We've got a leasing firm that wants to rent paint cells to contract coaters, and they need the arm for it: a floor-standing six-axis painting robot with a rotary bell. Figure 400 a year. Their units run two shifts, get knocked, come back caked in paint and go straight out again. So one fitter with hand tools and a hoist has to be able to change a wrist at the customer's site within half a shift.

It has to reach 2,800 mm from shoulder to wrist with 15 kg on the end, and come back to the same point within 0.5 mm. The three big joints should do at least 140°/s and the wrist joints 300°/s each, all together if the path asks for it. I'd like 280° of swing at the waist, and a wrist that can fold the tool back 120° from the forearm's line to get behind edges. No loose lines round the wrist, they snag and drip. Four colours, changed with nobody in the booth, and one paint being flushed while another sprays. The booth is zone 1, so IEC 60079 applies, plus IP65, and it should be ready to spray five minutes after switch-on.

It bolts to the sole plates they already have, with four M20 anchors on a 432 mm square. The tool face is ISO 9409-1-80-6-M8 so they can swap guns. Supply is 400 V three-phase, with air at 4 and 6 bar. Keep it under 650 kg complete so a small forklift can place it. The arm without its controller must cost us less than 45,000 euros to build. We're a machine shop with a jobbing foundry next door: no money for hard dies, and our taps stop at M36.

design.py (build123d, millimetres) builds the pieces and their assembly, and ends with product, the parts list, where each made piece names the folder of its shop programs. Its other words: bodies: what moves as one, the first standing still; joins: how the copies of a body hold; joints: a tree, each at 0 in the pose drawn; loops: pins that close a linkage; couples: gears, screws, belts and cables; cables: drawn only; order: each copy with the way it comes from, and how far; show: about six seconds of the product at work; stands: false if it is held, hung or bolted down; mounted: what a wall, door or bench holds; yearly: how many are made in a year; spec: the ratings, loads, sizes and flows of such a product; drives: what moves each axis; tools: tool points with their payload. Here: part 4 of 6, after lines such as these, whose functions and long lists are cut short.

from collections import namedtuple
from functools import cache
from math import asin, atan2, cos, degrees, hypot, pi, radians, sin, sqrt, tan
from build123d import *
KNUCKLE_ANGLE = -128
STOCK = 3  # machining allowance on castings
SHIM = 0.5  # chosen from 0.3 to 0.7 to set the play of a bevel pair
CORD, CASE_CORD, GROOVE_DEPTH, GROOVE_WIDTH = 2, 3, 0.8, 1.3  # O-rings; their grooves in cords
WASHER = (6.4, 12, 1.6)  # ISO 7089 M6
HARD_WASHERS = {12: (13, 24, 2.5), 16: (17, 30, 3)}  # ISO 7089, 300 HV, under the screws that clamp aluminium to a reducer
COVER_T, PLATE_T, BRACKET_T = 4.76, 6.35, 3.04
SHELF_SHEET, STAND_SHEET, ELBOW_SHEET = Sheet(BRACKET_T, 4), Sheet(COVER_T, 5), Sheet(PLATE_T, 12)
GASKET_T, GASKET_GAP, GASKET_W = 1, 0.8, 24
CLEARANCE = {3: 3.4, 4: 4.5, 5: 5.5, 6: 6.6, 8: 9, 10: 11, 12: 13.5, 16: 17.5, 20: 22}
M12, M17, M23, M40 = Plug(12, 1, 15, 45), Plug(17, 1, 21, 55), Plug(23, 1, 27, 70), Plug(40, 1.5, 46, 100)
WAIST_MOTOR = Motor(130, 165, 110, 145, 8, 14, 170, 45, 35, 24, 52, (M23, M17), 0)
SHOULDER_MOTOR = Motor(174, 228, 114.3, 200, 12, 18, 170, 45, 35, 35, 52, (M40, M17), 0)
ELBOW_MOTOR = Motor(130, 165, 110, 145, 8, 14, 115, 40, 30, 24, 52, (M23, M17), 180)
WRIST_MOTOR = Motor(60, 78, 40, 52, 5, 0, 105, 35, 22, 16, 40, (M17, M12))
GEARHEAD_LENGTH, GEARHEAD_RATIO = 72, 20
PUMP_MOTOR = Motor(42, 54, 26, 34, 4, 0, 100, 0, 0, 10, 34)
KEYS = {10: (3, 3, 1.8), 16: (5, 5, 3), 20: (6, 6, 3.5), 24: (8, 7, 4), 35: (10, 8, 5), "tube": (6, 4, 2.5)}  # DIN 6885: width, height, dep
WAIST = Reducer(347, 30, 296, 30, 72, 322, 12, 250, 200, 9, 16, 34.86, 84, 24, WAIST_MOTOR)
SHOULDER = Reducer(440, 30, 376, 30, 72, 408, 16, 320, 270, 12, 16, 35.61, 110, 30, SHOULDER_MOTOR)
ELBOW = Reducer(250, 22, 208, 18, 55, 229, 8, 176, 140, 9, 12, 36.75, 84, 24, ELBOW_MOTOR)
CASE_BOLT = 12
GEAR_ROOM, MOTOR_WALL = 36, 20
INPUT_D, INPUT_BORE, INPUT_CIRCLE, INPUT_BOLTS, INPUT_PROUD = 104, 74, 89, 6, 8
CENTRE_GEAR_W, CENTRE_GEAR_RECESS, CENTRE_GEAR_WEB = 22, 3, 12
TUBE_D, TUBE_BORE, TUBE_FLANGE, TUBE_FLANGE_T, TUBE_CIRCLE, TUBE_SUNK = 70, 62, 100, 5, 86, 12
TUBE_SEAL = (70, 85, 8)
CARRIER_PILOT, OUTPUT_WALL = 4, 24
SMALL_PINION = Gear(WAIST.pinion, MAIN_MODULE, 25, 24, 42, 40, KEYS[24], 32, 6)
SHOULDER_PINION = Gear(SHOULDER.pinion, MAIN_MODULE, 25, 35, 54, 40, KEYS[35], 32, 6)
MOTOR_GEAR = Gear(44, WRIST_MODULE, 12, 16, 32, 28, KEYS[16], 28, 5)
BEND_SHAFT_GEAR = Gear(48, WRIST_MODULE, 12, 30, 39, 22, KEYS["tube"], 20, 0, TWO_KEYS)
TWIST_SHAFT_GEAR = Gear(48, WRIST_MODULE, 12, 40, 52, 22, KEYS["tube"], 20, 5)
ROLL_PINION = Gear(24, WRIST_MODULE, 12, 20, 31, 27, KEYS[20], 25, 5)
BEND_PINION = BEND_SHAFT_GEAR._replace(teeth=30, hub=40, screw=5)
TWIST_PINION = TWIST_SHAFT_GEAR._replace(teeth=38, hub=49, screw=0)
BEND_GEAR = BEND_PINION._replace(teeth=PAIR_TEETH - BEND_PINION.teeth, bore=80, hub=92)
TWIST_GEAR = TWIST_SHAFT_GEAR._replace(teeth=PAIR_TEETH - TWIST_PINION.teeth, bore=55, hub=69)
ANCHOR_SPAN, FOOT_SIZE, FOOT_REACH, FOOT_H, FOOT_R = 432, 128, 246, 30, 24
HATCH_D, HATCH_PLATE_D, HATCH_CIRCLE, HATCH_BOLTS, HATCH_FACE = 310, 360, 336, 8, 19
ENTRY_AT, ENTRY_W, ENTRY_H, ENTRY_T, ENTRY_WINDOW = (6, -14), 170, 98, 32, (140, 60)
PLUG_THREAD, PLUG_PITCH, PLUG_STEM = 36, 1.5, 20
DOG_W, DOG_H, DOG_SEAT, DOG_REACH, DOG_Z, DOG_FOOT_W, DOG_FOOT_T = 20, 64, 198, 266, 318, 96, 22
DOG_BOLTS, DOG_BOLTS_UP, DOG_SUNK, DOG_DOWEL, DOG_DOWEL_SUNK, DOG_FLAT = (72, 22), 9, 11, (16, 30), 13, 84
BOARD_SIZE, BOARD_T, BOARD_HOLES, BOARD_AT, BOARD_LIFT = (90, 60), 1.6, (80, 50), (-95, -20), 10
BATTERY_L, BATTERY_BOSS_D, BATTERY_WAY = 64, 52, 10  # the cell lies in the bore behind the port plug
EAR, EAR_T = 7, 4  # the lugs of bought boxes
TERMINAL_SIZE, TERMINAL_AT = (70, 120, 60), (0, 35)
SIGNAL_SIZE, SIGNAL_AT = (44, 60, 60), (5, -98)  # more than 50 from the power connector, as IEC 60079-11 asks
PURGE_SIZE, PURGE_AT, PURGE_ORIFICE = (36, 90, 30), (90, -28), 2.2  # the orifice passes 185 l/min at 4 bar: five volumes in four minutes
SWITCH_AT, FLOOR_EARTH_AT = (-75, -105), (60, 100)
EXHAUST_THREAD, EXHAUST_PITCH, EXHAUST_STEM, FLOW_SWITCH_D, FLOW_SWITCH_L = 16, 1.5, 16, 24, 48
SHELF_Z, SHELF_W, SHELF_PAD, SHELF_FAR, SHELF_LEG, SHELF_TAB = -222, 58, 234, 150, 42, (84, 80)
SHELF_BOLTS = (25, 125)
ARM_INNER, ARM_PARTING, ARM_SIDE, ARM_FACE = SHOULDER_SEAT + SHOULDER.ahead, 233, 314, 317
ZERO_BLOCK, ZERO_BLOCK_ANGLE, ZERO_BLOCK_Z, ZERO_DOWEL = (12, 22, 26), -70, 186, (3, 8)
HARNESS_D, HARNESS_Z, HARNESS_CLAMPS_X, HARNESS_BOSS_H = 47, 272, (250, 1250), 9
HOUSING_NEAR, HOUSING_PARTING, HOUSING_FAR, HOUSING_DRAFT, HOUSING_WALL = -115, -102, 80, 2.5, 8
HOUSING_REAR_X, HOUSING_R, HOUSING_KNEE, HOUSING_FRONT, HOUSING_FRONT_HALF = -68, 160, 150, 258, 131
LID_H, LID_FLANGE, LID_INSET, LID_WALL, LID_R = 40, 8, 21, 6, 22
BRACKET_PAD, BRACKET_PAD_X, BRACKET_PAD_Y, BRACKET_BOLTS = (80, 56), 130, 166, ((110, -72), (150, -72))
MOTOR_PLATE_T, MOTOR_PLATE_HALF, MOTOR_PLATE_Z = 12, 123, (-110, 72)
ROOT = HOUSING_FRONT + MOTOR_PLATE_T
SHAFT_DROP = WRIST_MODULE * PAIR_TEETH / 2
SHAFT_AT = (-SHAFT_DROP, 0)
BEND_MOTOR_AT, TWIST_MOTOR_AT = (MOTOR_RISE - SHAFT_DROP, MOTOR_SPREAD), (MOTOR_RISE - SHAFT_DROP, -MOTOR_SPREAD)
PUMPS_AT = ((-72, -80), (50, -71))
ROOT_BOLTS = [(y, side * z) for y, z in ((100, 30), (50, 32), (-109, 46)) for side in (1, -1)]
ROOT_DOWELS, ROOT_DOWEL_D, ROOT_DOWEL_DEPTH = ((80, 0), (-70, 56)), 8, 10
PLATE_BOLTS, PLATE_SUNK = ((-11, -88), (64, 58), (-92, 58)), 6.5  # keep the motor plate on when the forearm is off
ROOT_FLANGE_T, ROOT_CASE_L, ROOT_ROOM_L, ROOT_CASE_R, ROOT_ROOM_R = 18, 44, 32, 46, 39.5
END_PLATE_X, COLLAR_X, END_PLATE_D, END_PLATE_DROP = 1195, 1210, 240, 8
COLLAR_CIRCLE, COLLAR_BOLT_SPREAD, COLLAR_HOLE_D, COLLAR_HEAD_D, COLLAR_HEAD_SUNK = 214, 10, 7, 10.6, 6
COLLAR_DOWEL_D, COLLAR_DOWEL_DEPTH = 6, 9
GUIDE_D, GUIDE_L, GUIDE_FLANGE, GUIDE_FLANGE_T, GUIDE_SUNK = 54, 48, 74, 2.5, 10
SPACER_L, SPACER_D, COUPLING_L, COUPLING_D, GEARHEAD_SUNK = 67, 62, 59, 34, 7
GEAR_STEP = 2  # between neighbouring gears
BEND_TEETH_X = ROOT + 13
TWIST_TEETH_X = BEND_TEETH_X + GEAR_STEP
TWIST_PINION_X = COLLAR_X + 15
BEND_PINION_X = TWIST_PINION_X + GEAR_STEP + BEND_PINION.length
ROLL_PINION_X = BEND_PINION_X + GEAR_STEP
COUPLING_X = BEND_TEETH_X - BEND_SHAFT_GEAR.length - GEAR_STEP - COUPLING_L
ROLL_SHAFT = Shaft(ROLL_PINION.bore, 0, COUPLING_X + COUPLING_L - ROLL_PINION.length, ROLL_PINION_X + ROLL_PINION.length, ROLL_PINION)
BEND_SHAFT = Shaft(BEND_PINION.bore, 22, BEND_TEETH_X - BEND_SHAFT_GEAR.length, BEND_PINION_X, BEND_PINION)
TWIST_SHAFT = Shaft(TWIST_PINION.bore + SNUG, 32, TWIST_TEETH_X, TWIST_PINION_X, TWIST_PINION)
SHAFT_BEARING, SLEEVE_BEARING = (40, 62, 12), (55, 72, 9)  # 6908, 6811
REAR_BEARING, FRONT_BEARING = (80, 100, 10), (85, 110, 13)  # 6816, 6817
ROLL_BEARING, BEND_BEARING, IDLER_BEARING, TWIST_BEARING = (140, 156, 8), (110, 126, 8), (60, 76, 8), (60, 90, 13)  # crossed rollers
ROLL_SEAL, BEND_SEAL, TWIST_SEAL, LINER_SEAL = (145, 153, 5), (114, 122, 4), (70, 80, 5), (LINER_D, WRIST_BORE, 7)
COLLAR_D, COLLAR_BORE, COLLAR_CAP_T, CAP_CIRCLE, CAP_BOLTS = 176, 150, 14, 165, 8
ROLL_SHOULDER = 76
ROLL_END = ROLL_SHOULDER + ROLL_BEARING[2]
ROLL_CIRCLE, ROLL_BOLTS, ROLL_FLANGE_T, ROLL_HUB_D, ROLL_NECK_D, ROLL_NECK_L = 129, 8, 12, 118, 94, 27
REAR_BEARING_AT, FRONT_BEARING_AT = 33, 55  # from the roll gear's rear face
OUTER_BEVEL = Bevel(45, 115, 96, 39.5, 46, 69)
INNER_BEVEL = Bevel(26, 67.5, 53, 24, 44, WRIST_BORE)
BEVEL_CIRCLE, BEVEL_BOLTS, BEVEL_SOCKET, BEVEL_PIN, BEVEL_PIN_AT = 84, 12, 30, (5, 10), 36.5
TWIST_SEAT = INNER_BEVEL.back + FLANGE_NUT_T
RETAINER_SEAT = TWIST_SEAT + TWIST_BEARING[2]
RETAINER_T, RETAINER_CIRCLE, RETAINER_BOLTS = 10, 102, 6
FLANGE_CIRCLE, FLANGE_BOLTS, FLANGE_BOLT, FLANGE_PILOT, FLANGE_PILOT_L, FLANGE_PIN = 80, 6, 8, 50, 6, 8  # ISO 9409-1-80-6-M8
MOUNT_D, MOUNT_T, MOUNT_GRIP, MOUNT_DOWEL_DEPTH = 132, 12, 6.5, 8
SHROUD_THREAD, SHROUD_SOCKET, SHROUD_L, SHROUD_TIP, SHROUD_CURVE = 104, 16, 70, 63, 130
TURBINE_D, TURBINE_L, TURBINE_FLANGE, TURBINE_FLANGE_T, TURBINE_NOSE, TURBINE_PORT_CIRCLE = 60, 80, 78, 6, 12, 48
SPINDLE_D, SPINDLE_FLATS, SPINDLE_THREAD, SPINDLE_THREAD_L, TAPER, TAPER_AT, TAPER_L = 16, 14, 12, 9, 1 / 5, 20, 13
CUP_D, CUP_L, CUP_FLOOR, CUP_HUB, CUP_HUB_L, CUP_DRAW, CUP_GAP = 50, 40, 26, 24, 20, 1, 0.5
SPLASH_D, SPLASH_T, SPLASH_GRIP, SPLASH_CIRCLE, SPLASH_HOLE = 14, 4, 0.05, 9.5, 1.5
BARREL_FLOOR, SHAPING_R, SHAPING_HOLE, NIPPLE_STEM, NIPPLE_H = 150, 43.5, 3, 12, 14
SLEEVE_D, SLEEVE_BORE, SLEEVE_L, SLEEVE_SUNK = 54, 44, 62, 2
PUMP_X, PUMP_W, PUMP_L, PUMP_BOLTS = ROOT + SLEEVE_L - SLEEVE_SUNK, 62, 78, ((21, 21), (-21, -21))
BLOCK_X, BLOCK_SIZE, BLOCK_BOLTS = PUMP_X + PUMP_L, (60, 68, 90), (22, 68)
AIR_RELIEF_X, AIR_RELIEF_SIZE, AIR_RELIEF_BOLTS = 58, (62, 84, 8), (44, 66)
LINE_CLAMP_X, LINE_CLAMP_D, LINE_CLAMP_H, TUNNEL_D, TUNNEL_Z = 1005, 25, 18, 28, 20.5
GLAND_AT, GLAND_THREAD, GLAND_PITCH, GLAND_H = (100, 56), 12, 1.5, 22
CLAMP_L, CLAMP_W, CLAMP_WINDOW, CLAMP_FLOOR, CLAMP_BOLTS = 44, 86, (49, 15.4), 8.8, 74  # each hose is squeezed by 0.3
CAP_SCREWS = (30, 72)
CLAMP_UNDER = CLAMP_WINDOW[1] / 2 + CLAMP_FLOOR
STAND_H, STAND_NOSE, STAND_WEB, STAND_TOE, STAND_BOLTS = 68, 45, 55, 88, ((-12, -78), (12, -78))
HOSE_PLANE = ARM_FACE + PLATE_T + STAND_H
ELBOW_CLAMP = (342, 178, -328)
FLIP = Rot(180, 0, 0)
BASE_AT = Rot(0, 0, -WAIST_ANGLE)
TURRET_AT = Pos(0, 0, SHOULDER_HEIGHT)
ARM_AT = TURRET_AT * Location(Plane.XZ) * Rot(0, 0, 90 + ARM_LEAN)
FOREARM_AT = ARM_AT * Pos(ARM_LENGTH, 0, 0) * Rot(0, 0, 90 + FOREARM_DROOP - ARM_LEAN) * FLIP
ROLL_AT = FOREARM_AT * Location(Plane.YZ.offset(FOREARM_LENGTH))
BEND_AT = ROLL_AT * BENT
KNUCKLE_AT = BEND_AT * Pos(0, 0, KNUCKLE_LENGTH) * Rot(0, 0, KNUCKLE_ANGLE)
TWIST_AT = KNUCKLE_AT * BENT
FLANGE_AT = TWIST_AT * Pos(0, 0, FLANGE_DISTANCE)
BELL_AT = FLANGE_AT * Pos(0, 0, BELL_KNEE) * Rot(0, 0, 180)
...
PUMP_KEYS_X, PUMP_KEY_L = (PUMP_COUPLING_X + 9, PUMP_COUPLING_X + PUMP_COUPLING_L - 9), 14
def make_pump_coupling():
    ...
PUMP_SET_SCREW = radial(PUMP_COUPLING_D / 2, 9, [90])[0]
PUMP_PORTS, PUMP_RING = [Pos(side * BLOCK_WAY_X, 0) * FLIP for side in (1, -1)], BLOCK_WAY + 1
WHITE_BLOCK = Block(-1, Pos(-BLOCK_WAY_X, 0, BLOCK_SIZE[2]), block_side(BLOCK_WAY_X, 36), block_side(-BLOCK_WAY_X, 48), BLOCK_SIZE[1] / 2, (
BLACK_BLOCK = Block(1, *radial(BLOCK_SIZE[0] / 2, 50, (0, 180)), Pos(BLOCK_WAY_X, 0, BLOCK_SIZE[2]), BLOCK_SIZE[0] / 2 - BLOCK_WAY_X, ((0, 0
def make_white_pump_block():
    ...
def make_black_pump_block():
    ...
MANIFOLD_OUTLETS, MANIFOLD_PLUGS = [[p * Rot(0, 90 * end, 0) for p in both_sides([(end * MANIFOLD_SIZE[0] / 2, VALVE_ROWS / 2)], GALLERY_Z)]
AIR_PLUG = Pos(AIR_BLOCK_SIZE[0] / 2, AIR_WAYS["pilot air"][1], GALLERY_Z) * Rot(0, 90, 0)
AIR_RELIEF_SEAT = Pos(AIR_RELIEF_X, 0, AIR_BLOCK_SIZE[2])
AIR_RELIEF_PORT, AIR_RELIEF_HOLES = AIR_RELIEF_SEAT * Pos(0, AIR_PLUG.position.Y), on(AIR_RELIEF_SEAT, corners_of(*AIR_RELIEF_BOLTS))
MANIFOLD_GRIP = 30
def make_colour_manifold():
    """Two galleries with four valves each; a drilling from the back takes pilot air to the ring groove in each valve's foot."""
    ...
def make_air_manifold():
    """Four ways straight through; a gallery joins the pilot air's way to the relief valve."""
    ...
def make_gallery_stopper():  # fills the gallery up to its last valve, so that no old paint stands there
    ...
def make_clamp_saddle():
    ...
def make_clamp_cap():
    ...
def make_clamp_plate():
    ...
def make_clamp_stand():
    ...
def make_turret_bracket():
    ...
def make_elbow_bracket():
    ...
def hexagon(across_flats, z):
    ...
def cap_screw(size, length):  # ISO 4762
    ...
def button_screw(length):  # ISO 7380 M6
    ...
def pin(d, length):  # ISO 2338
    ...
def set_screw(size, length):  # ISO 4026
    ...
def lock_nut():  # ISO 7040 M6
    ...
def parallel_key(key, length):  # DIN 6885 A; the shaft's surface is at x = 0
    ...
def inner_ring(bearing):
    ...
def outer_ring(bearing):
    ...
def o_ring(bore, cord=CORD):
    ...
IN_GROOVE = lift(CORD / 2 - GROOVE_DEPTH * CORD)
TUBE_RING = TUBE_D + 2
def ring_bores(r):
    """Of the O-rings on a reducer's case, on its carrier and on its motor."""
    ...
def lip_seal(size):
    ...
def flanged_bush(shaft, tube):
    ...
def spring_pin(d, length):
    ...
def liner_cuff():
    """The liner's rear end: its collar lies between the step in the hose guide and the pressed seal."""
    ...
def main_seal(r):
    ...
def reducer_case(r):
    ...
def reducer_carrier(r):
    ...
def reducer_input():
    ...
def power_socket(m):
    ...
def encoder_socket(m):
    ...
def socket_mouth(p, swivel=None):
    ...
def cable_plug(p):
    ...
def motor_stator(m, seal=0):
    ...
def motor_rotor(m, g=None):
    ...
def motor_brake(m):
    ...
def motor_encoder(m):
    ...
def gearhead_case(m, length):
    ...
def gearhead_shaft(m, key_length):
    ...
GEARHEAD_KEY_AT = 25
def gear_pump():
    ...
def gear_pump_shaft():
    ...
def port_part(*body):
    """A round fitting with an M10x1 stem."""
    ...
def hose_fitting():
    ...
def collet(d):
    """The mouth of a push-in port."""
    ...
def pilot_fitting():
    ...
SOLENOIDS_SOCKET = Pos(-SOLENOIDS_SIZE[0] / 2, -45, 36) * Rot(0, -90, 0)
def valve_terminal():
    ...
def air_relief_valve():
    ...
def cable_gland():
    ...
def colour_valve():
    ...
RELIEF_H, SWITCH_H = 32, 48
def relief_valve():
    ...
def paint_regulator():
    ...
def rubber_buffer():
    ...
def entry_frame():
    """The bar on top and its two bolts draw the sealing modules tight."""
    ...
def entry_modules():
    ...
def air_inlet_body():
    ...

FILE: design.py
def air_inlet_elbow():
    with BuildPart() as elbow:
        add(round_body((20, 14), (20, 42)))
        with Locations(lift(42)):
            Sphere(12)
        add(lift(42) * Rot(0, -90, 0) * Rot(35, 0, 0) * ring(8, 22, 32))
    return elbow.part


EXHAUST_AT = Pos(6, -76, PLATE_T)
FLOW_SWITCH_AT = EXHAUST_AT * lift(-PLATE_T) * FLIP


def exhaust_valve():
    return round_body((EXHAUST_THREAD, -EXHAUST_STEM), (EXHAUST_THREAD, 0), (22, 0), (22, 18), (16, 24))


def flow_switch():
    """On the inner end of the exhaust valve: all purge air leaves through it."""
    with BuildPart() as switch:
        revolve(stepped(0, [(FLOW_SWITCH_D, FLOW_SWITCH_L)], [(EXHAUST_THREAD, 11), (12, FLOW_SWITCH_L)]), Axis.Z)
    return switch.part


LUG_T, LUG_MOUTH = 3, Pos(13, 0, 16)

@cache
def earth_lug():
    with BuildPart() as lug:
        with BuildSketch():
            SlotCenterPoint((LUG_MOUTH.position.X / 2, 0), (0, 0), 12)
            Circle(CLEARANCE[6] / 2, mode=CUT)
        extrude(amount=LUG_T)
        with Locations(LUG_MOUTH):
            Cylinder(4.5, LUG_MOUTH.position.Z, align=DOWN)
    return lug.part


CLAMP_STUD = 9


@cache
def harness_clamp(d, height):
    with BuildPart() as clamp:
        extrude(hexagon(13, 0), height - d / 2 - 2)
        Cylinder(3, CLAMP_STUD, align=DOWN)
        add(Pos(-8, 0, height) * Rot(0, 90, 0) * ring(d, d + 10, 16))
    return clamp.part


def air_nipple():
    with BuildPart() as nipple:
        Cylinder(3, NIPPLE_STEM, align=DOWN)
        extrude(hexagon(10, 0), NIPPLE_H)
        drill([lift(NIPPLE_H)], 3.5, NIPPLE_H + NIPPLE_STEM)
    return nipple.part


def eared_box(size, ear=EAR):
    with BuildPart() as box:
        Box(*size, align=UP)
        Box(20, size[1] + 2 * (ear + EAR), EAR_T, align=UP)
        drill(both_sides([(0, size[1] / 2 + ear)], EAR_T), CLEARANCE[5], EAR_T)
    return box.part


@cache
def board_post():
    with BuildPart() as post:
        extrude(hexagon(5.5, 0), BOARD_LIFT)
        Cylinder(1.5, 6, align=DOWN)
        drill([lift(BOARD_LIFT)], 3, 7)
    return post.part


TURBINE_LINES = {"paint 1": 6, "trigger 1": 4, "dump pilot 1": 4, "paint 2": 6, "trigger 2": 4, "dump pilot 2": 4, "dump": 6, "bearing air": 4, "brake air": 4, "drive air": 6, "speed pickup": 4}
TURBINE_PORTS = dict(zip(TURBINE_LINES, [p * FLIP for p in circle_of(TURBINE_PORT_CIRCLE, len(TURBINE_LINES), -TURBINE_L)]))
TURBINE_EARTH = Pos(-LUG_MOUTH.position.X / 2, 0, -TURBINE_L) * FLIP


def turbine_case():
    with BuildPart() as case:
        add(round_body((TURBINE_D, -TURBINE_L), (TURBINE_D, 0), (TURBINE_FLANGE, 0), (TURBINE_FLANGE, TURBINE_FLANGE_T), (40, TURBINE_FLANGE_T), (36, TURBINE_NOSE)))
        add([place * collet(TURBINE_LINES[line]) for line, place in TURBINE_PORTS.items()])
        drill([lift(TURBINE_NOSE)], SPINDLE_D + 0.06, TURBINE_NOSE + 60)
        drill([TURBINE_EARTH], 6, 9)
    return case.part


SPINDLE_L = TAPER_AT + TAPER_L + SPINDLE_THREAD_L


def turbine_spindle():
    nose = TAPER_AT + TAPER_L
    with BuildPart() as spindle:
        revolve(half_section((7, -59.8), (SPINDLE_D, -59.8), (SPINDLE_D, TAPER_AT), (taper_d(TAPER_L), nose), (SPINDLE_THREAD, nose), (SPINDLE_THREAD, SPINDLE_L), (7, SPINDLE_L)), Axis.Z)
        with Locations(*radial(SPINDLE_FLATS / 2, (TURBINE_NOSE + TAPER_AT) / 2, (0, 180))):
            Box(5, SPINDLE_D, 2, align=UP, mode=CUT)
    return spindle.part


# ======== Where the parts of each joint stand
Drive = namedtuple("Drive", "size pinion case output sockets", defaults=[0])
WAIST_DRIVE = Drive(WAIST, SMALL_PINION, TURRET_AT * WAIST_FACE, BASE_AT * BASE_OUTPUT * lift(-WAIST.ahead), -90)
SHOULDER_DRIVE = Drive(SHOULDER, SHOULDER_PINION, TURRET_AT * SHOULDER_FACE, ARM_AT * SHOULDER_OUTPUT * lift(-SHOULDER.ahead))
ELBOW_DRIVE = Drive(ELBOW, SMALL_PINION, FOREARM_AT * ELBOW_FACE, ARM_AT * ELBOW_OUTPUT * lift(-ELBOW.ahead))
MAIN_DRIVES, SMALL_DRIVES = (WAIST_DRIVE, SHOULDER_DRIVE, ELBOW_DRIVE), (WAIST_DRIVE, ELBOW_DRIVE)


def motor_at(d):
    return d.case * motor_seat(d.size) * turn(d.sockets)


def rotor_at(d):
    return d.case * motor_seat(d.size) * turn(180 / d.pinion.teeth)


def pinion_at(d):
    return rotor_at(d) * lift(d.size.motor.reach) * FLIP


def input_at(d):
    return d.case * lift(-d.size.behind - INPUT_PROUD) * FLIP


def main_seal_at(d):
    return d.case * lift(d.size.ahead - CARRIER_PILOT - STOCK - 11)


def static_seals(d):
    """The O-rings of the reducer's case, of its carrier and of the motor."""
    case, carrier, motor = ring_bores(d.size)
    return d.case * lift(-d.size.behind / 2) * o_ring(case, CASE_CORD), d.output * lift(d.size.ahead) * IN_GROOVE * o_ring(carrier), motor_at(d) * IN_GROOVE * o_ring(motor)


def case_screws(d):
    return on(d.case, circle_of(d.size.case_circle, d.size.case_bolts, d.size.flange_t))


def output_screws(d):
    return on(d.output, circle_of(d.size.out_circle, d.size.out_bolts, d.size.ahead + OUTPUT_WALL))


def motor_screws(d):
    return on(motor_at(d) * FLIP, circle_of(d.size.motor.bolt_circle, 4, d.size.motor.flange))


def key_in(place, g):
    return place * Pos(g.bore / 2, 0, g.length / 2) * parallel_key(g.key, g.key_length)


def set_screw_in(place, g, length):
    return place * set_screw_place(g, length) * set_screw(g.screw, length)


def along(x, at=(0, 0)):
    return FOREARM_AT * station(x, at)


def pinion_phase(shaft):
    """Each pinion turns a gap to its ring gear. The two tubes stand alike, so that both their gears slide through the twist motor's."""
    return 90 if shaft.bore else 180 / shaft.gear.teeth


def on_shaft(shaft, x):
    return along(x, SHAFT_AT) * turn(pinion_phase(shaft))


def motor_gear_phase(at, shaft):
    toward = degrees(atan2(at[1], at[0] + SHAFT_DROP))
    return toward + 180 + (180 + (toward - pinion_phase(shaft)) * BEND_SHAFT_GEAR.teeth) / MOTOR_GEAR.teeth


def bushes_in(tube):
    return on_shaft(tube, tube.start) * FLIP, on_shaft(tube, tube.end)


GEARHEADS = [along(HOUSING_FRONT - SPACER_L, SHAFT_AT), along(HOUSING_FRONT, BEND_MOTOR_AT), along(HOUSING_FRONT, TWIST_MOTOR_AT)]
GEARHEAD_SHAFTS = [place * turn(phase) for place, phase in zip(GEARHEADS, (pinion_phase(ROLL_SHAFT) + 180, motor_gear_phase(BEND_MOTOR_AT, BEND_SHAFT), motor_gear_phase(TWIST_MOTOR_AT, TWIST_SHAFT)))]
WRIST_MOTORS = [place * lift(-GEARHEAD_LENGTH) * turn(-90) for place in GEARHEADS]
MOTOR_GEARS = [GEARHEAD_SHAFTS[1] * lift(BEND_TEETH_X - MOTOR_GEAR.width - HOUSING_FRONT), GEARHEAD_SHAFTS[2] * lift(TWIST_TEETH_X + MOTOR_GEAR.width - HOUSING_FRONT) * FLIP]
COUPLING_AT, BEND_SHAFT_GEAR_AT, TWIST_SHAFT_GEAR_AT = on_shaft(ROLL_SHAFT, COUPLING_X), on_shaft(BEND_SHAFT, BEND_TEETH_X) * FLIP, on_shaft(TWIST_SHAFT, TWIST_TEETH_X)
ROLL_PINION_AT, BEND_PINION_AT, TWIST_PINION_AT = on_shaft(ROLL_SHAFT, ROLL_PINION_X), on_shaft(BEND_SHAFT, BEND_PINION_X) * FLIP, on_shaft(TWIST_SHAFT, TWIST_PINION_X) * FLIP
BEND_GEAR_AT, TWIST_GEAR_AT = along(BEND_PINION_X) * FLIP, along(TWIST_PINION_X) * FLIP
TUBE_GEARS = [(BEND_SHAFT_GEAR_AT, BEND_SHAFT_GEAR), (BEND_PINION_AT, BEND_PINION), (TWIST_SHAFT_GEAR_AT, TWIST_SHAFT_GEAR), (BEND_GEAR_AT, BEND_GEAR), (TWIST_GEAR_AT, TWIST_GEAR), (TWIST_PINION_AT, TWIST_PINION)]
OUTER_BEVELS = [ROLL_AT * FLIP, BEND_AT * turn(KNUCKLE_ANGLE)]
INNER_BEVELS = [ROLL_AT * FLIP, BEND_AT, KNUCKLE_AT * FLIP, TWIST_AT]
SLEEVE_BEARINGS = [along(BEND_SLEEVE_X), ROLL_AT * FLIP * lift(INNER_BEVEL.back + SHIM)]
COLLAR_FRONT = ROLL_AT * lift(-ROLL_SHOULDER)
TURBINE_AT = NOSE_AT * lift(SHROUD_SOCKET)
CUP_AT = TURBINE_AT * lift(TAPER_AT + CUP_DRAW)
NIPPLE_AT = BELL_AT * BELL_BENT * SHAPING_PORT
LINER_AT = along(COLLAR_X - GUIDE_SUNK - GUIDE_L)
LINER_SEALS = [LINER_AT * lift(LINER_SEAL[2]) * FLIP, FLANGE_AT * lift(-FLANGE_PILOT_L - 1 - LINER_SEAL[2])]

FLOOR_AT = BASE_AT * lift(HATCH_FACE - GASKET_GAP)
PANEL_PLATE_AT = BASE_AT * PANEL * lift(GASKET_GAP)
ENTRY_FRAME_AT = PANEL_PLATE_AT * Pos(*ENTRY_AT, PLATE_T)
BATTERY_AT = BASE_AT * PLUG_FACE * lift(-PLUG_STEM) * FLIP
PURGE_BLOCK_AT = FLOOR_AT * Pos(*PURGE_AT)
EARTH_POINTS = [FLOOR_AT * Pos(*FLOOR_EARTH_AT), TURRET_AT * TURRET_EARTH, ARM_AT * ARM_EARTH, FOREARM_AT * HOUSING_EARTH, FOREARM_AT * FOREARM_EARTH, FLANGE_AT * MOUNT_EARTH, TURBINE_AT * TURBINE_EARTH]
SQUEEZED = lift((GASKET_GAP - GASKET_T) / 2)
ARM_COVERS_AT = ARM_AT * lift(ARM_FACE)
ZERO_BLOCKS = [ARM_AT * ZERO_BLOCK_FACE, FOREARM_AT * ELBOW_ZERO_FACE]
LID_AT = FOREARM_AT * lift(HOUSING_FAR)
MANIFOLD_AT, AIR_BLOCK_AT = FOREARM_AT * MANIFOLD_PLACE, FOREARM_AT * AIR_BLOCK_PLACE
LOW_BLOCK, HIGH_BLOCK = PUMP_BLOCKS = [along(BLOCK_X, at) for at in PUMPS_AT]
REGULATORS = [LOW_BLOCK * WHITE_BLOCK.regulator, HIGH_BLOCK * BLACK_BLOCK.regulator * turn(90)]
PUMP_OUTLETS = [LOW_BLOCK * WHITE_BLOCK.outlet, HIGH_BLOCK * BLACK_BLOCK.outlet]
PAINT_FITTINGS = [*on(AIR_BLOCK_AT, AIR_SEATS + AIR_OUTLETS), *on(MANIFOLD_AT, MANIFOLD_OUTLETS), *PUMP_OUTLETS]
TERMINAL_ON_WEB, GLAND_ON_PLATE = FOREARM_AT * SOLENOIDS_PLACE, along(ROOT, GLAND_AT)
MOTORS = {"waist": ("turret", motor_at(WAIST_DRIVE), WAIST_MOTOR), "shoulder": ("turret", motor_at(SHOULDER_DRIVE), SHOULDER_MOTOR), "elbow": ("forearm", motor_at(ELBOW_DRIVE), ELBOW_MOTOR),
          **{axis: ("forearm", place, WRIST_MOTOR) for axis, place in zip(("roll", "bend", "twist"), WRIST_MOTORS)}}
Plugged = namedtuple("Plugged", "body place size")
PLUGS = {f"{axis} {use}": Plugged(body, place * foot(m) * socket_mouth(size, m.swivel), size)
         for axis, (body, place, m) in MOTORS.items() for use, foot, size in zip(("power", "encoder"), (power_socket, encoder_socket), m.plugs)}
PLUGS["valves"] = Plugged("forearm", TERMINAL_ON_WEB * SOLENOIDS_SOCKET * socket_mouth(M12), M12)
PUMP_HEADS = [block * Pos(*p, BLOCK_SIZE[2] - 10) for block in PUMP_BLOCKS for p in PUMP_BOLTS]
BLOCK_HEADS = on(FOREARM_AT, BLOCK_FACES, BLOCK_SIZE[1] - 8)
MANIFOLD_HEADS = on(MANIFOLD_AT, MANIFOLD_HOLES, MANIFOLD_GRIP) + on(AIR_BLOCK_AT, AIR_BLOCK_HOLES, MANIFOLD_GRIP)
PURGE_FITTINGS = on(PURGE_BLOCK_AT, [PURGE_INLET, PURGE_PORT])
CLAMPS = [TURRET_AT * TURRET_CLAMP_PLACE, *[ARM_AT * p * s * lift(STAND_H) for p, s in zip(CLAMP_PLATES, STANDS_ON_PLATE)], FOREARM_AT * Pos(*ELBOW_CLAMP) * FLIP]
STANDS = [*CLAMPS[1:3], CLAMPS[3] * turn(180)]


if __name__ == "__main__":
    small_pinion, small_centre_gear, long_cable_tube, motor_gear = make_small_pinion(), make_small_centre_gear(), make_long_cable_tube(), make_motor_gear()
    outer_bevel_gear, inner_bevel_gear = make_outer_bevel_gear(), make_inner_bevel_gear()
    pump_sleeve, pump_coupling, gallery_stopper, zero_block = make_pump_sleeve(), make_pump_coupling(), make_gallery_stopper(), make_zero_block()
    clamp_saddle, clamp_cap, clamp_plate, clamp_stand = make_clamp_saddle(), make_clamp_cap(), make_clamp_plate(), make_clamp_stand()
    waist_rings, shoulder_rings, elbow_rings = map(static_seals, MAIN_DRIVES)
    assembly = Compound(children=[
        BASE_AT * make_base(),  # Base-1
        *[p * ring(21, 37, 3) for p in on(BASE_AT, ANCHORS)],  # Anchor washer
        *[p * cap_screw(20, FOOT_H + 2) for p in on(BASE_AT, ANCHORS, 3)],  # Anchor screw
        BASE_AT * HATCH * SQUEEZED * make_floor_gasket(),  # Floor gasket-1
        FLOOR_AT * lift(-PLATE_T) * make_floor_plate(),  # Floor plate-1
        *[p * button_screw(16) for p in on(FLOOR_AT * FLIP, HATCH_HOLES, PLATE_T)],  # Floor screw
        *[p * board_post() for p in on(FLOOR_AT, BOARD_POSTS)],  # Board post
        FLOOR_AT * Pos(*BOARD_AT, BOARD_LIFT) * make_backup_board(),  # Backup board-1
        *[p * cap_screw(3, 6) for p in on(FLOOR_AT, BOARD_POSTS, BOARD_LIFT + BOARD_T)],  # Board screw
        FLOOR_AT * CONNECTORS[0][0] * eared_box(SIGNAL_SIZE),  # Signal connector-1
        FLOOR_AT * Pos(*TERMINAL_AT) * eared_box(TERMINAL_SIZE),  # Harness connector-1
        *[p * cap_screw(5, 10) for p in on(FLOOR_AT, EQUIPMENT_HOLES, EAR_T)],  # Equipment screw
        PURGE_BLOCK_AT * make_purge_manifold(),  # Purge manifold-1
        *[p * cap_screw(5, 35) for p in on(FLOOR_AT, PURGE_HOLES, PURGE_SIZE[2])],  # Purge screw
        FLOOR_AT * Pos(*SWITCH_AT) * port_part((17, 0), (17, 12), (28, 12), (28, SWITCH_H)),  # Pressure switch-1
        *[p * hose_fitting() for p in PURGE_FITTINGS],  # Purge fitting
        BASE_AT * PANEL * SQUEEZED * make_connector_gasket(),  # Connector gasket-1
        PANEL_PLATE_AT * make_connector_plate(),  # Connector plate-1
        *[p * cap_screw(6, 16) for p in on(PANEL_PLATE_AT, PANEL_HOLES, PLATE_T)],  # Connector plate screw
        ENTRY_FRAME_AT * entry_frame(),  # Entry frame-1
        ENTRY_FRAME_AT * entry_modules(),  # Entry grommet-1
        *[p * cap_screw(6, 40) for p in on(ENTRY_FRAME_AT, ENTRY_HOLES, ENTRY_T)],  # Entry screw
        PANEL_PLATE_AT * EXHAUST_AT * exhaust_valve(),  # Exhaust valve-1
        PANEL_PLATE_AT * FLOW_SWITCH_AT * flow_switch(),  # Flow switch-1
        BATTERY_AT * Cylinder((PLUG_THREAD - PLUG_PITCH - 0.1) / 2, BATTERY_L, align=UP),  # Encoder battery-1
        BASE_AT * PLUG_FACE * turn(-20) * make_port_plug(),  # Port plug-1
        BASE_AT * AIR_INLET * air_inlet_body(),  # Air inlet-1
        BASE_AT * AIR_INLET * air_inlet_elbow(),  # Air elbow-1
        *[p * rubber_buffer() for p in on(BASE_AT, BUFFER_FACES)],  # Waist buffer

        TURRET_AT * make_turret(),  # Turret-1
        TURRET_AT * DOG_FACE * make_stop_dog(),  # Stop dog-1
        *[p * cap_screw(10, 35) for p in on(TURRET_AT * DOG_FACE, DOG_HOLES, DOG_FOOT_T - DOG_SUNK)],  # Dog screw
        *[p * pin(*DOG_DOWEL) for p in on(TURRET_AT * DOG_FACE, DOG_DOWELS, -DOG_DOWEL_SUNK)],  # Dog dowel
        TURRET_AT * TURRET_BACK * SQUEEZED * make_turret_gasket(),  # Turret gasket-1
        TURRET_AT * TURRET_BACK * lift(GASKET_GAP) * make_turret_cover(),  # Turret cover-1
        *[p * button_screw(16) for p in on(TURRET_AT * TURRET_BACK, TURRET_COVER_HOLES, GASKET_GAP + COVER_T)],  # Turret cover screw

        WAIST_DRIVE.case * reducer_case(WAIST),  # Waist reducer case-1
        WAIST_DRIVE.output * reducer_carrier(WAIST),  # Waist reducer carrier-1
        input_at(WAIST_DRIVE) * reducer_input(),  # Waist reducer input-1
        main_seal_at(WAIST_DRIVE) * lip_seal(main_seal(WAIST)),  # Waist seal-1
        *[p * cap_screw(CASE_BOLT, 50) for p in case_screws(WAIST_DRIVE)],  # Waist case screw
        *[p * cap_screw(WAIST.out_bolt, 45) for p in output_screws(WAIST_DRIVE)],  # Waist output screw
        motor_at(WAIST_DRIVE) * motor_stator(WAIST_MOTOR, ring_bores(WAIST)[2]),  # Waist stator-1
        rotor_at(WAIST_DRIVE) * motor_rotor(WAIST_MOTOR, SMALL_PINION),  # Waist rotor-1
        motor_at(WAIST_DRIVE) * motor_brake(WAIST_MOTOR),  # Waist brake-1
        motor_at(WAIST_DRIVE) * motor_encoder(WAIST_MOTOR),  # Waist encoder-1
        *[p * cap_screw(WAIST_MOTOR.bolt, 30) for p in motor_screws(WAIST_DRIVE)],  # Waist motor screw

        SHOULDER_DRIVE.case * reducer_case(SHOULDER),  # Shoulder reducer case-1
        SHOULDER_DRIVE.output * reducer_carrier(SHOULDER),  # Shoulder reducer carrier-1
        input_at(SHOULDER_DRIVE) * reducer_input(),  # Shoulder reducer input-1
        main_seal_at(SHOULDER_DRIVE) * lip_seal(main_seal(SHOULDER)),  # Shoulder seal-1
        *[p * cap_screw(CASE_BOLT, 50) for p in case_screws(SHOULDER_DRIVE)],  # Shoulder case screw
        *[p * ring(*HARD_WASHERS[SHOULDER.out_bolt]) for p in output_screws(SHOULDER_DRIVE)],  # Shoulder output washer
        *[p * lift(HARD_WASHERS[SHOULDER.out_bolt][2]) * cap_screw(SHOULDER.out_bolt, 50) for p in output_screws(SHOULDER_DRIVE)],  # Shoulder output screw
        motor_at(SHOULDER_DRIVE) * motor_stator(SHOULDER_MOTOR, ring_bores(SHOULDER)[2]),  # Shoulder stator-1
        rotor_at(SHOULDER_DRIVE) * motor_rotor(SHOULDER_MOTOR, SHOULDER_PINION),  # Shoulder rotor-1
        motor_at(SHOULDER_DRIVE) * motor_brake(SHOULDER_MOTOR),  # Shoulder brake-1
        motor_at(SHOULDER_DRIVE) * motor_encoder(SHOULDER_MOTOR),  # Shoulder encoder-1
        *[p * cap_screw(SHOULDER_MOTOR.bolt, 35) for p in motor_screws(SHOULDER_DRIVE)],  # Shoulder motor screw

        ELBOW_DRIVE.case * reducer_case(ELBOW),  # Elbow reducer case-1
        ELBOW_DRIVE.output * reducer_carrier(ELBOW),  # Elbow reducer carrier-1
        input_at(ELBOW_DRIVE) * reducer_input(),  # Elbow reducer input-1
        main_seal_at(ELBOW_DRIVE) * lip_seal(main_seal(ELBOW)),  # Elbow seal-1
        *[p * cap_screw(CASE_BOLT, 45) for p in case_screws(ELBOW_DRIVE)],  # Elbow case screw
        *[p * ring(*HARD_WASHERS[ELBOW.out_bolt]) for p in output_screws(ELBOW_DRIVE)],  # Elbow output washer
        *[p * lift(HARD_WASHERS[ELBOW.out_bolt][2]) * cap_screw(ELBOW.out_bolt, 50) for p in output_screws(ELBOW_DRIVE)],  # Elbow output screw
        motor_at(ELBOW_DRIVE) * motor_stator(ELBOW_MOTOR, ring_bores(ELBOW)[2]),  # Elbow stator-1
        rotor_at(ELBOW_DRIVE) * motor_rotor(ELBOW_MOTOR, SMALL_PINION),  # Elbow rotor-1
        motor_at(ELBOW_DRIVE) * motor_brake(ELBOW_MOTOR),  # Elbow brake-1
        motor_at(ELBOW_DRIVE) * motor_encoder(ELBOW_MOTOR),  # Elbow encoder-1
        *[p * cap_screw(ELBOW_MOTOR.bolt, 30) for p in motor_screws(ELBOW_DRIVE)],  # Elbow motor screw

        *[pinion_at(d) * small_pinion for d in SMALL_DRIVES],  # Small pinion
        *[key_in(pinion_at(d), d.pinion) for d in SMALL_DRIVES],  # Small pinion key
        pinion_at(SHOULDER_DRIVE) * make_shoulder_pinion(),  # Shoulder pinion-1
        key_in(pinion_at(SHOULDER_DRIVE), SHOULDER_PINION),  # Shoulder pinion key-1
        *[set_screw_in(pinion_at(d), d.pinion, 8) for d in MAIN_DRIVES],  # Pinion set screw
        *[input_at(d) * lift(-CENTRE_GEAR_RECESS) * small_centre_gear for d in SMALL_DRIVES],  # Small centre gear
        input_at(SHOULDER_DRIVE) * lift(-CENTRE_GEAR_RECESS) * make_shoulder_centre_gear(),  # Shoulder centre gear-1
        *[p * cap_screw(6, 20) for d in MAIN_DRIVES for p in on(input_at(d), circle_of(INPUT_CIRCLE, INPUT_BOLTS, CENTRE_GEAR_WEB))],  # Centre gear screw
        *[d.output * lift(d.size.ahead - TUBE_SUNK) * long_cable_tube for d in MAIN_DRIVES[:2]],  # Long cable tube
        ELBOW_DRIVE.output * lift(ELBOW.ahead - TUBE_SUNK) * make_short_cable_tube(),  # Short cable tube-1
        *[p * cap_screw(5, 12) for d in MAIN_DRIVES for p in on(d.output, circle_of(TUBE_CIRCLE, 4, d.size.ahead - TUBE_SUNK + TUBE_FLANGE_T))],  # Tube screw
        *[d.case * lift(-d.size.behind - GEAR_ROOM) * FLIP * lip_seal(TUBE_SEAL) for d in MAIN_DRIVES],  # Tube seal
        *[d.output * lift(d.size.ahead - TUBE_SUNK) * IN_GROOVE * o_ring(TUBE_RING) for d in MAIN_DRIVES],  # Tube O-ring
        waist_rings[0],  # Waist case O-ring-1
        waist_rings[1],  # Waist carrier O-ring-1
        waist_rings[2],  # Waist motor O-ring-1
        shoulder_rings[0],  # Shoulder case O-ring-1
        shoulder_rings[1],  # Shoulder carrier O-ring-1
        shoulder_rings[2],  # Shoulder motor O-ring-1
        elbow_rings[0],  # Elbow case O-ring-1
        elbow_rings[1],  # Elbow carrier O-ring-1
        elbow_rings[2],  # Elbow motor O-ring-1
        *[p * FLIP * set_screw(8, 10) for d in MAIN_DRIVES for p in on(d.case, grease_ports(d.size), 5 - MOTOR_WALL)],  # Reducer plug
        *[p * earth_lug() for p in EARTH_POINTS],  # Earth lug
        *[p * lift(LUG_T) * cap_screw(6, 10) for p in EARTH_POINTS],  # Earth screw
        *[p.place * cable_plug(M12) for p in PLUGS.values() if p.size == M12],  # M12 plug
        *[p.place * cable_plug(M17) for p in PLUGS.values() if p.size == M17],  # M17 plug
        *[p.place * cable_plug(M23) for p in PLUGS.values() if p.size == M23],  # M23 plug
        *[p.place * cable_plug(M40) for p in PLUGS.values() if p.size == M40],  # M40 plug

        ARM_AT * make_lower_arm(),  # Lower arm-1
        *[p * set_screw(8, 10) for p in on(ARM_AT, ARM_TOOLING_HOLES, -1)],  # Tooling plug
        *[p * harness_clamp(HARNESS_D, HARNESS_CLAMP_H) for p in (*on(ARM_AT, HARNESS_BOSSES), TURRET_AT * TURRET_HARNESS_BOSS)],  # Harness clamp
        ARM_COVERS_AT * SQUEEZED * make_shoulder_gasket(),  # Shoulder gasket-1
        ARM_COVERS_AT * lift(GASKET_GAP) * make_shoulder_cover(),  # Shoulder cover-1
        ARM_COVERS_AT * SQUEEZED * make_elbow_gasket(),  # Elbow gasket-1
        ARM_COVERS_AT * lift(GASKET_GAP) * make_elbow_cover(),  # Elbow cover-1
        *[p * cap_screw(6, 16) for p in on(ARM_COVERS_AT, SHOULDER_COVER_HOLES + ELBOW_COVER_HOLES, GASKET_GAP + COVER_T)],  # Arm cover screw
        *[p * zero_block for p in ZERO_BLOCKS],  # Zero block
        *[p * lift(ZERO_BLOCK[0] - 6) * cap_screw(5, 12) for p in ZERO_BLOCKS],  # Zero block screw

        *[p * pin(*ZERO_DOWEL) for block in ZERO_BLOCKS for p in on(block, ZERO_DOWELS, -ZERO_DOWEL[1] / 2)],  # Zero block dowel

        FOREARM_AT * make_elbow_housing(),  # Elbow housing-1
        LID_AT * SQUEEZED * make_lid_gasket(),  # Lid gasket-1
        LID_AT * lift(GASKET_GAP) * make_housing_lid(),  # Housing lid-1
        *[p * cap_screw(6, 20) for p in on(LID_AT, LID_HOLES, GASKET_GAP + LID_FLANGE)],  # Lid screw
        along(HOUSING_FRONT) * make_motor_plate(),  # Motor plate-1
        *[along(ROOT - PLATE_SUNK, p) * cap_screw(6, 16) for p in PLATE_BOLTS],  # Motor plate screw
        GEARHEADS[0] * make_motor_spacer(),  # Motor spacer-1
        *[p * gearhead_case(WRIST_MOTOR, GEARHEAD_LENGTH) for p in GEARHEADS],  # Wrist gearhead
        *[p * gearhead_shaft(WRIST_MOTOR, MOTOR_GEAR.key_length) for p in GEARHEAD_SHAFTS],  # Wrist gearhead shaft
        *[p * motor_stator(WRIST_MOTOR) for p in WRIST_MOTORS],  # Wrist stator
        *[p * motor_rotor(WRIST_MOTOR) for p in WRIST_MOTORS],  # Wrist rotor
        *[p * motor_brake(WRIST_MOTOR) for p in WRIST_MOTORS],  # Wrist brake
        *[p * motor_encoder(WRIST_MOTOR) for p in WRIST_MOTORS],  # Wrist encoder
        *[p * cap_screw(5, 80) for p in on(GEARHEADS[0], circle_of(WRIST_MOTOR.bolt_circle, 4, SPACER_L + MOTOR_PLATE_T - GEARHEAD_SUNK))],  # Spacer screw
        *[p * cap_screw(5, 16) for head in GEARHEADS[1:] for p in on(head, circle_of(WRIST_MOTOR.bolt_circle, 4, MOTOR_PLATE_T - GEARHEAD_SUNK))],  # Gearhead screw
        *[p * Pos(WRIST_MOTOR.shaft / 2, 0, GEARHEAD_KEY_AT) * parallel_key(MOTOR_GEAR.key, MOTOR_GEAR.key_length) for p in GEARHEAD_SHAFTS],  # Gearhead key
        *[p * motor_gear for p in MOTOR_GEARS],  # Motor gear
        COUPLING_AT * make_shaft_coupling(),  # Shaft coupling-1
        *[set_screw_in(p, MOTOR_GEAR, 8) for p in MOTOR_GEARS],  # Hub set screw
        COUPLING_AT * COUPLING_SCREW * lift(-1) * set_screw(5, 8),  # Coupling set screw-1

        FOREARM_AT * make_forearm(),  # Forearm-1
        *[along(ROOT + ROOT_FLANGE_T, p) * cap_screw(10, 50) for p in ROOT_BOLTS],  # Forearm screw
        *[along(HOUSING_FRONT - 8, p) * pin(ROOT_DOWEL_D, 28) for p in ROOT_DOWELS],  # Forearm dowel
        *[along(x, SHAFT_AT) * inner_ring(SHAFT_BEARING) for x in SHAFT_BEARINGS_X],  # Shaft bearing inner
        *[along(x, SHAFT_AT) * outer_ring(SHAFT_BEARING) for x in SHAFT_BEARINGS_X],  # Shaft bearing outer
        on_shaft(ROLL_SHAFT, ROLL_SHAFT.start) * make_roll_shaft(),  # Roll shaft-1
        on_shaft(BEND_SHAFT, BEND_SHAFT.start) * make_bend_shaft(),  # Bend shaft-1
        on_shaft(TWIST_SHAFT, TWIST_SHAFT.start) * make_twist_shaft(),  # Twist shaft-1
        *[p * flanged_bush(ROLL_SHAFT, BEND_SHAFT) for p in bushes_in(BEND_SHAFT)],  # Small bush
        *[p * flanged_bush(BEND_SHAFT, TWIST_SHAFT) for p in bushes_in(TWIST_SHAFT)],  # Large bush
        BEND_SHAFT_GEAR_AT * make_bend_shaft_gear(),  # Bend shaft gear-1
        TWIST_SHAFT_GEAR_AT * make_twist_shaft_gear(),  # Twist shaft gear-1
        ROLL_PINION_AT * make_roll_pinion(),  # Roll pinion-1
        BEND_PINION_AT * make_bend_pinion(),  # Bend pinion-1
        TWIST_PINION_AT * make_twist_pinion(),  # Twist pinion-1
        *[key_in(p, ROLL_PINION) for p in (COUPLING_AT * lift(COUPLING_STEP), ROLL_PINION_AT)],  # Roll shaft key
        *[key_in(p * turn(angle), g) for p, g in TUBE_GEARS for angle in g.keyways],  # Tube key
        *[set_screw_in(p, g, 6) for p, g in [(ROLL_PINION_AT, ROLL_PINION), *TUBE_GEARS] if g.screw],  # Tube set screw
        along(COLLAR_X - GUIDE_SUNK) * make_hose_guide(),  # Hose guide-1
        LINER_AT * liner_cuff(),  # Liner cuff-1

        along(COLLAR_X) * make_wrist_collar(),  # Wrist collar-1
        *[p * FLIP * cap_screw(6, 20) for p in on(along(END_PLATE_X + COLLAR_HEAD_SUNK), COLLAR_HOLES)],  # Collar screw
        *[p * pin(COLLAR_DOWEL_D, 16) for p in on(along(COLLAR_X - 8), COLLAR_DOWELS)],  # Collar dowel
        along(COLLAR_X) * GREASE_FACE * set_screw(8, 8),  # Grease plug-1
        COLLAR_FRONT * FLIP * inner_ring(ROLL_BEARING),  # Roll bearing inner-1
        COLLAR_FRONT * FLIP * outer_ring(ROLL_BEARING),  # Roll bearing outer-1
        COLLAR_FRONT * make_collar_cap(),  # Collar cap-1
        COLLAR_FRONT * lift(COLLAR_CAP_T - ROLL_SEAL[2]) * lip_seal(ROLL_SEAL),  # Roll seal-1
        *[p * cap_screw(4, 20) for p in on(COLLAR_FRONT, circle_of(CAP_CIRCLE, CAP_BOLTS, COLLAR_CAP_T - SUNK_M4))],  # Collar cap screw
        ROLL_AT * make_wrist_body(),  # Wrist body-1
        COLLAR_FRONT * make_roll_track(),  # Roll track-1
        along(ROLL_PINION_X) * make_roll_gear(),  # Roll gear-1
        *[p * cap_screw(5, 20) for p in on(ROLL_AT * FLIP, circle_of(ROLL_CIRCLE, ROLL_BOLTS, ROLL_END + ROLL_FLANGE_T))],  # Roll gear screw
        along(ROLL_PINION_X + REAR_BEARING_AT) * inner_ring(REAR_BEARING),  # Rear bearing inner-1
        along(ROLL_PINION_X + REAR_BEARING_AT) * outer_ring(REAR_BEARING),  # Rear bearing outer-1
        along(ROLL_PINION_X + FRONT_BEARING_AT) * make_bearing_spacer(),  # Bearing spacer-1
        along(ROLL_PINION_X + FRONT_BEARING_AT) * inner_ring(FRONT_BEARING),  # Front bearing inner-1
        along(ROLL_PINION_X + FRONT_BEARING_AT) * outer_ring(FRONT_BEARING),  # Front bearing outer-1
        along(BEND_SLEEVE_X) * make_bend_sleeve(),  # Bend sleeve-1
        along(ROLL_PINION_X + ROLL_PILOT) * ring(FRONT_BEARING[0] + 0.1, 95, SHIM),  # Bend shim-1
        along(BEND_PINION_X) * ring(BEND_GEAR.bore + 0.2, 92, GEAR_STEP - 0.1),  # Thrust washer-1
        BEND_GEAR_AT * make_bend_gear(),  # Bend gear-1
        *[p * inner_ring(SLEEVE_BEARING) for p in SLEEVE_BEARINGS],  # Sleeve bearing inner
        *[p * outer_ring(SLEEVE_BEARING) for p in SLEEVE_BEARINGS],  # Sleeve bearing outer
        along(TWIST_SLEEVE_X) * make_twist_sleeve(),  # Twist sleeve-1
        INNER_BEVELS[0] * lift(INNER_BEVEL.back) * ring(SLEEVE_BEARING[0] + 0.1, 62, SHIM),  # Twist shim-1
        along(TWIST_PINION_X) * ring(TWIST_GEAR.bore + 0.2, 62, GEAR_STEP),  # Support washer-1
        TWIST_GEAR_AT * make_twist_gear(),  # Twist gear-1
        *[p * outer_bevel_gear for p in OUTER_BEVELS],  # Outer bevel gear
        *[p * FLIP * cap_screw(4, 16) for gear in OUTER_BEVELS for p in on(gear, circle_of(BEVEL_CIRCLE, BEVEL_BOLTS, OUTER_BEVEL.floor))],  # Bevel screw
        *[p * inner_bevel_gear for p in INNER_BEVELS],  # Inner bevel gear
        *[p * FLIP * spring_pin(*BEVEL_PIN) for p in bevel_pin_places(INNER_BEVEL.outside - 0.6, INNER_BEVELS)],  # Bevel pin
        BEND_AT * make_idler_sleeve(),  # Idler sleeve-1
        BEND_AT * lift(INNER_BEVEL.back) * inner_ring(IDLER_BEARING),  # Idler bearing inner-1
        BEND_AT * lift(INNER_BEVEL.back) * outer_ring(IDLER_BEARING),  # Idler bearing outer-1
        BEND_AT * lift(OUTER_BEVEL.back) * inner_ring(BEND_BEARING),  # Bend bearing inner-1
        BEND_AT * lift(OUTER_BEVEL.back) * outer_ring(BEND_BEARING),  # Bend bearing outer-1
        BEND_AT * lift(BEND_SEAT) * make_ring_nut(),  # Ring nut-1
        BEND_AT * lift(BEND_SEAT + RING_NUT_LIP) * lip_seal(BEND_SEAL),  # Bend seal-1
        KNUCKLE_AT * make_knuckle(),  # Knuckle-1
        BEND_AT * lift(BEND_SEAT) * make_bend_track(),  # Bend track-1
        TWIST_AT * lift(TWIST_SEAT - SHIM) * ring(80, TWIST_BEARING[1] - 0.1, SHIM),  # Flange shim-1
        TWIST_AT * lift(INNER_BEVEL.back) * make_flange_nut(),  # Flange nut-1
        TWIST_AT * lift(TWIST_SEAT) * inner_ring(TWIST_BEARING),  # Twist bearing inner-1
        TWIST_AT * lift(TWIST_SEAT) * outer_ring(TWIST_BEARING),  # Twist bearing outer-1
        TWIST_AT * lift(RETAINER_SEAT) * make_twist_track(),  # Twist track-1
        TWIST_AT * lift(RETAINER_SEAT) * make_twist_retainer(),  # Twist retainer-1
        TWIST_AT * lift(RETAINER_SEAT + RETAINER_T - TWIST_SEAL[2]) * lip_seal(TWIST_SEAL),  # Twist seal-1
        *[p * cap_screw(4, 12) for p in on(TWIST_AT, circle_of(RETAINER_CIRCLE, RETAINER_BOLTS, RETAINER_SEAT + RETAINER_T - SUNK_M4))],  # Retainer screw
        TWIST_AT * make_tool_flange(),  # Tool flange-1
        *[p * lip_seal(LINER_SEAL) for p in LINER_SEALS],  # Liner seal

        FLANGE_AT * FLANGE_DOWEL * lift(-7) * pin(FLANGE_PIN, 14),  # Flange dowel-1
        FLANGE_AT * make_bell_nut(),  # Bell nut-1
        FLANGE_AT * make_bell_mount(),  # Bell mount-1
        *[p * cap_screw(FLANGE_BOLT, 16) for p in on(FLANGE_AT, circle_of(FLANGE_CIRCLE, FLANGE_BOLTS, MOUNT_GRIP))],  # Mount screw
        BELL_AT * BELL_PIN * lift(BELL_ROOT - 6) * pin(4, 12),  # Bell dowel-1
        BELL_AT * make_bell_elbow(),  # Bell elbow-1
        BELL_AT * BELL_BENT * make_bell_barrel(),  # Bell barrel-1
        NIPPLE_AT * air_nipple(),  # Air nipple-1
        TURBINE_AT * turbine_case(),  # Turbine-1
        TURBINE_AT * turbine_spindle(),  # Turbine spindle-1
        NOSE_AT * make_air_shroud(),  # Air shroud-1
        NOSE_AT * make_nozzle_ring(),  # Nozzle ring-1
        CUP_AT * make_bell_cup(),  # Bell cup-1
        CUP_AT * lift(CUP_FLOOR - SPLASH_T) * make_splash_plate(),  # Splash plate-1

        *[along(HOUSING_FRONT, at) * gearhead_case(PUMP_MOTOR, PUMP_MOTOR.stator) for at in PUMPS_AT],  # Pump motor
        *[along(HOUSING_FRONT, at) * gearhead_shaft(PUMP_MOTOR, PUMP_KEY_L) for at in PUMPS_AT],  # Pump motor shaft
        *[p * cap_screw(4, 16) for at in PUMPS_AT for p in on(along(ROOT - SLEEVE_SUNK, at), circle_of(PUMP_MOTOR.bolt_circle, 4))],  # Pump motor screw
        *[along(x, at) * Pos(PUMP_MOTOR.shaft / 2, 0) * parallel_key(KEYS[PUMP_MOTOR.shaft], PUMP_KEY_L) for x in PUMP_KEYS_X for at in PUMPS_AT],  # Pump key
        *[along(PUMP_COUPLING_X, at) * pump_coupling for at in PUMPS_AT],  # Pump coupling
        *[along(PUMP_COUPLING_X, at) * PUMP_SET_SCREW * lift(-1) * set_screw(5, 6) for at in PUMPS_AT],  # Pump set screw
        *[along(ROOT - SLEEVE_SUNK, at) * pump_sleeve for at in PUMPS_AT],  # Pump sleeve
        *[along(PUMP_X, at) * gear_pump() for at in PUMPS_AT],  # Paint pump
        *[along(PUMP_X, at) * gear_pump_shaft() for at in PUMPS_AT],  # Paint pump shaft
        LOW_BLOCK * make_white_pump_block(),  # White pump block-1
        HIGH_BLOCK * make_black_pump_block(),  # Black pump block-1
        *[p * IN_GROOVE * o_ring(PUMP_RING) for block in PUMP_BLOCKS for p in on(block, PUMP_PORTS)],  # Pump O-ring
        *[p * FLIP * ring(*WASHER) for p in PUMP_HEADS + BLOCK_HEADS + MANIFOLD_HEADS],  # Washer
        *[p * cap_screw(6, 90) for p in PUMP_HEADS],  # Pump screw
        *[p * cap_screw(6, 70) for p in BLOCK_HEADS],  # Block screw
        *[p * relief_valve() for p in (LOW_BLOCK * WHITE_BLOCK.relief, HIGH_BLOCK * BLACK_BLOCK.relief)],  # Relief valve
        REGULATORS[0] * paint_regulator(),  # Paint regulator-1
        REGULATORS[1] * paint_regulator(),  # Black paint regulator-1
        MANIFOLD_AT * make_colour_manifold(),  # Colour manifold-1
        AIR_BLOCK_AT * make_air_manifold(),  # Air manifold-1
        *[p * cap_screw(6, 40) for p in MANIFOLD_HEADS],  # Manifold screw
        *[p * colour_valve() for p in on(MANIFOLD_AT, VALVE_SEATS)],  # Colour valve
        *[p * pilot_fitting() for p in on(MANIFOLD_AT, PILOT_PORTS)],  # Pilot fitting
        *[p * gallery_stopper for p in on(MANIFOLD_AT, MANIFOLD_PLUGS)],  # Gallery stopper
        AIR_BLOCK_AT * AIR_PLUG * port_part((14, 0), (14, 3)),  # Gallery plug-1
        AIR_BLOCK_AT * AIR_RELIEF_SEAT * air_relief_valve(),  # Air relief valve-1
        *[p * cap_screw(5, 16) for p in on(AIR_BLOCK_AT, AIR_RELIEF_HOLES, AIR_RELIEF_SIZE[2])],  # Air valve screw
        TERMINAL_ON_WEB * valve_terminal(),  # Valve terminal-1
        *[p * cap_screw(5, 12) for p in on(TERMINAL_ON_WEB, SOLENOIDS_HOLES, EAR_T)],  # Terminal screw
        GLAND_ON_PLATE * cable_gland(),  # Cable gland-1
        FOREARM_AT * LINE_CLAMP_FACE * harness_clamp(LINE_CLAMP_D, LINE_CLAMP_H),  # Line clamp-1
        FOREARM_AT * RAIL_SCREW * cap_screw(8, 12),  # Rail screw-1
        *[p * hose_fitting() for p in PAINT_FITTINGS],  # Hose fitting

        TURRET_AT * lift(SHELF_Z) * make_turret_bracket(),  # Turret bracket-1
        FOREARM_AT * Pos(0, BRACKET_PAD_Y, 0) * Rot(-90, 0, 0) * make_elbow_bracket(),  # Elbow bracket-1
        *[TURRET_AT * SHELF_FACE * Pos(y, 0, SHELF_SHEET.t) * cap_screw(8, 16) for y in SHELF_BOLTS],  # Bracket screw
        *[p * cap_screw(8, 20) for p in on(FOREARM_AT, BRACKET_FACES, ELBOW_SHEET.t)],  # Elbow bracket screw
        *[p * clamp_plate for p in on(ARM_AT, CLAMP_PLATES)],  # Clamp plate
        *[p * button_screw(16) for p in on(ARM_AT, CLAMP_PLATE_HOLES, PLATE_T)],  # Clamp plate screw
        *[p * clamp_stand for p in STANDS],  # Clamp stand
        *[p * cap_screw(6, 12) for stand in STANDS[:2] for p in on(stand, STAND_HOLES, STAND_SHEET.t - STAND_H)],  # Stand screw
        *[p * cap_screw(6, 20) for p in on(STANDS[2], STAND_HOLES, STAND_SHEET.t - STAND_H)],  # Tab screw
        *[p * FLIP * lock_nut() for p in on(STANDS[2], STAND_HOLES, -ELBOW_SHEET.t - STAND_H)],  # Tab nut
        *[p * clamp_saddle for p in CLAMPS],  # Clamp saddle
        *[p * lift(CLAMP_WINDOW[1] / 2) * clamp_cap for p in CLAMPS],  # Clamp cap
        *[p * cap_screw(4, 12) for clamp in CLAMPS for p in on(clamp, corners_of(*CAP_SCREWS, CLAMP_WINDOW[1] / 2 + BRACKET_T))],  # Clamp cap screw
        *[p * cap_screw(6, 40) for clamp in CLAMPS for p in on(clamp, CLAMP_HOLES, CLAMP_WINDOW[1] / 2 + BRACKET_T)],  # Clamp screw
        *[p * FLIP * lock_nut() for clamp, sheet in zip(CLAMPS, [SHELF_SHEET] + 3 * [STAND_SHEET]) for p in on(clamp, CLAMP_HOLES, -CLAMP_UNDER - sheet.t)],  # Clamp nut
    ])


# ======== Hoses and cables
def way(body, place, point=(0, 0, 0), heading=(0, 0, 1)):
    """A point that a cable passes, and its heading there, both given at a place on that body."""
    at = (place * Pos(*point)).position
    return body, at, ((place * Pos(*point) * Pos(*heading)).position - at).normalized()


def out_of(body, place, height=0, lead=12):
    return [way(body, place, (0, 0, height)), way(body, place, (0, 0, height + lead))]


def into(body, place, height=0, lead=12):
    return [way(body, place, (0, 0, z), (0, 0, -1)) for z in (height + lead, height)]


def strand(stations, offset):
    """One cable of a bundle: it keeps its distance from the middle line without twisting."""
    moved, (_, _, before), offset = [], stations[0], Vector(offset)
    for body, at, heading in stations:
        if before.cross(heading).length > 1e-6:
            offset = offset.rotate(Axis((0, 0, 0), before.cross(heading)), before.get_angle(heading))
        moved.append((body, at + offset, heading))
        before = heading
    return moved


def cable(d, finish, stations):
    return {"d": d, "finish": finish, "through": [[body, [round(v, 2) for v in at], [round(v, 4) for v in heading]] for body, at, heading in stations]}


AHEAD, BACK = (1, 0, 0), (-1, 0, 0)
HOSE, POWER, SIGNAL, AIR, EARTH = "#f1f0de plastic", "black rubber", "#2f62b8 plastic", "#dfe6ea plastic", "#a9c23a plastic"


FLOOR_LOOP, FLOOR_LOOP_H = ((1000, 210, 0), (1400, -90, -90), (1080, -HOSE_PLANE, 180)), 9  # 2100 of free hose for the waist's range
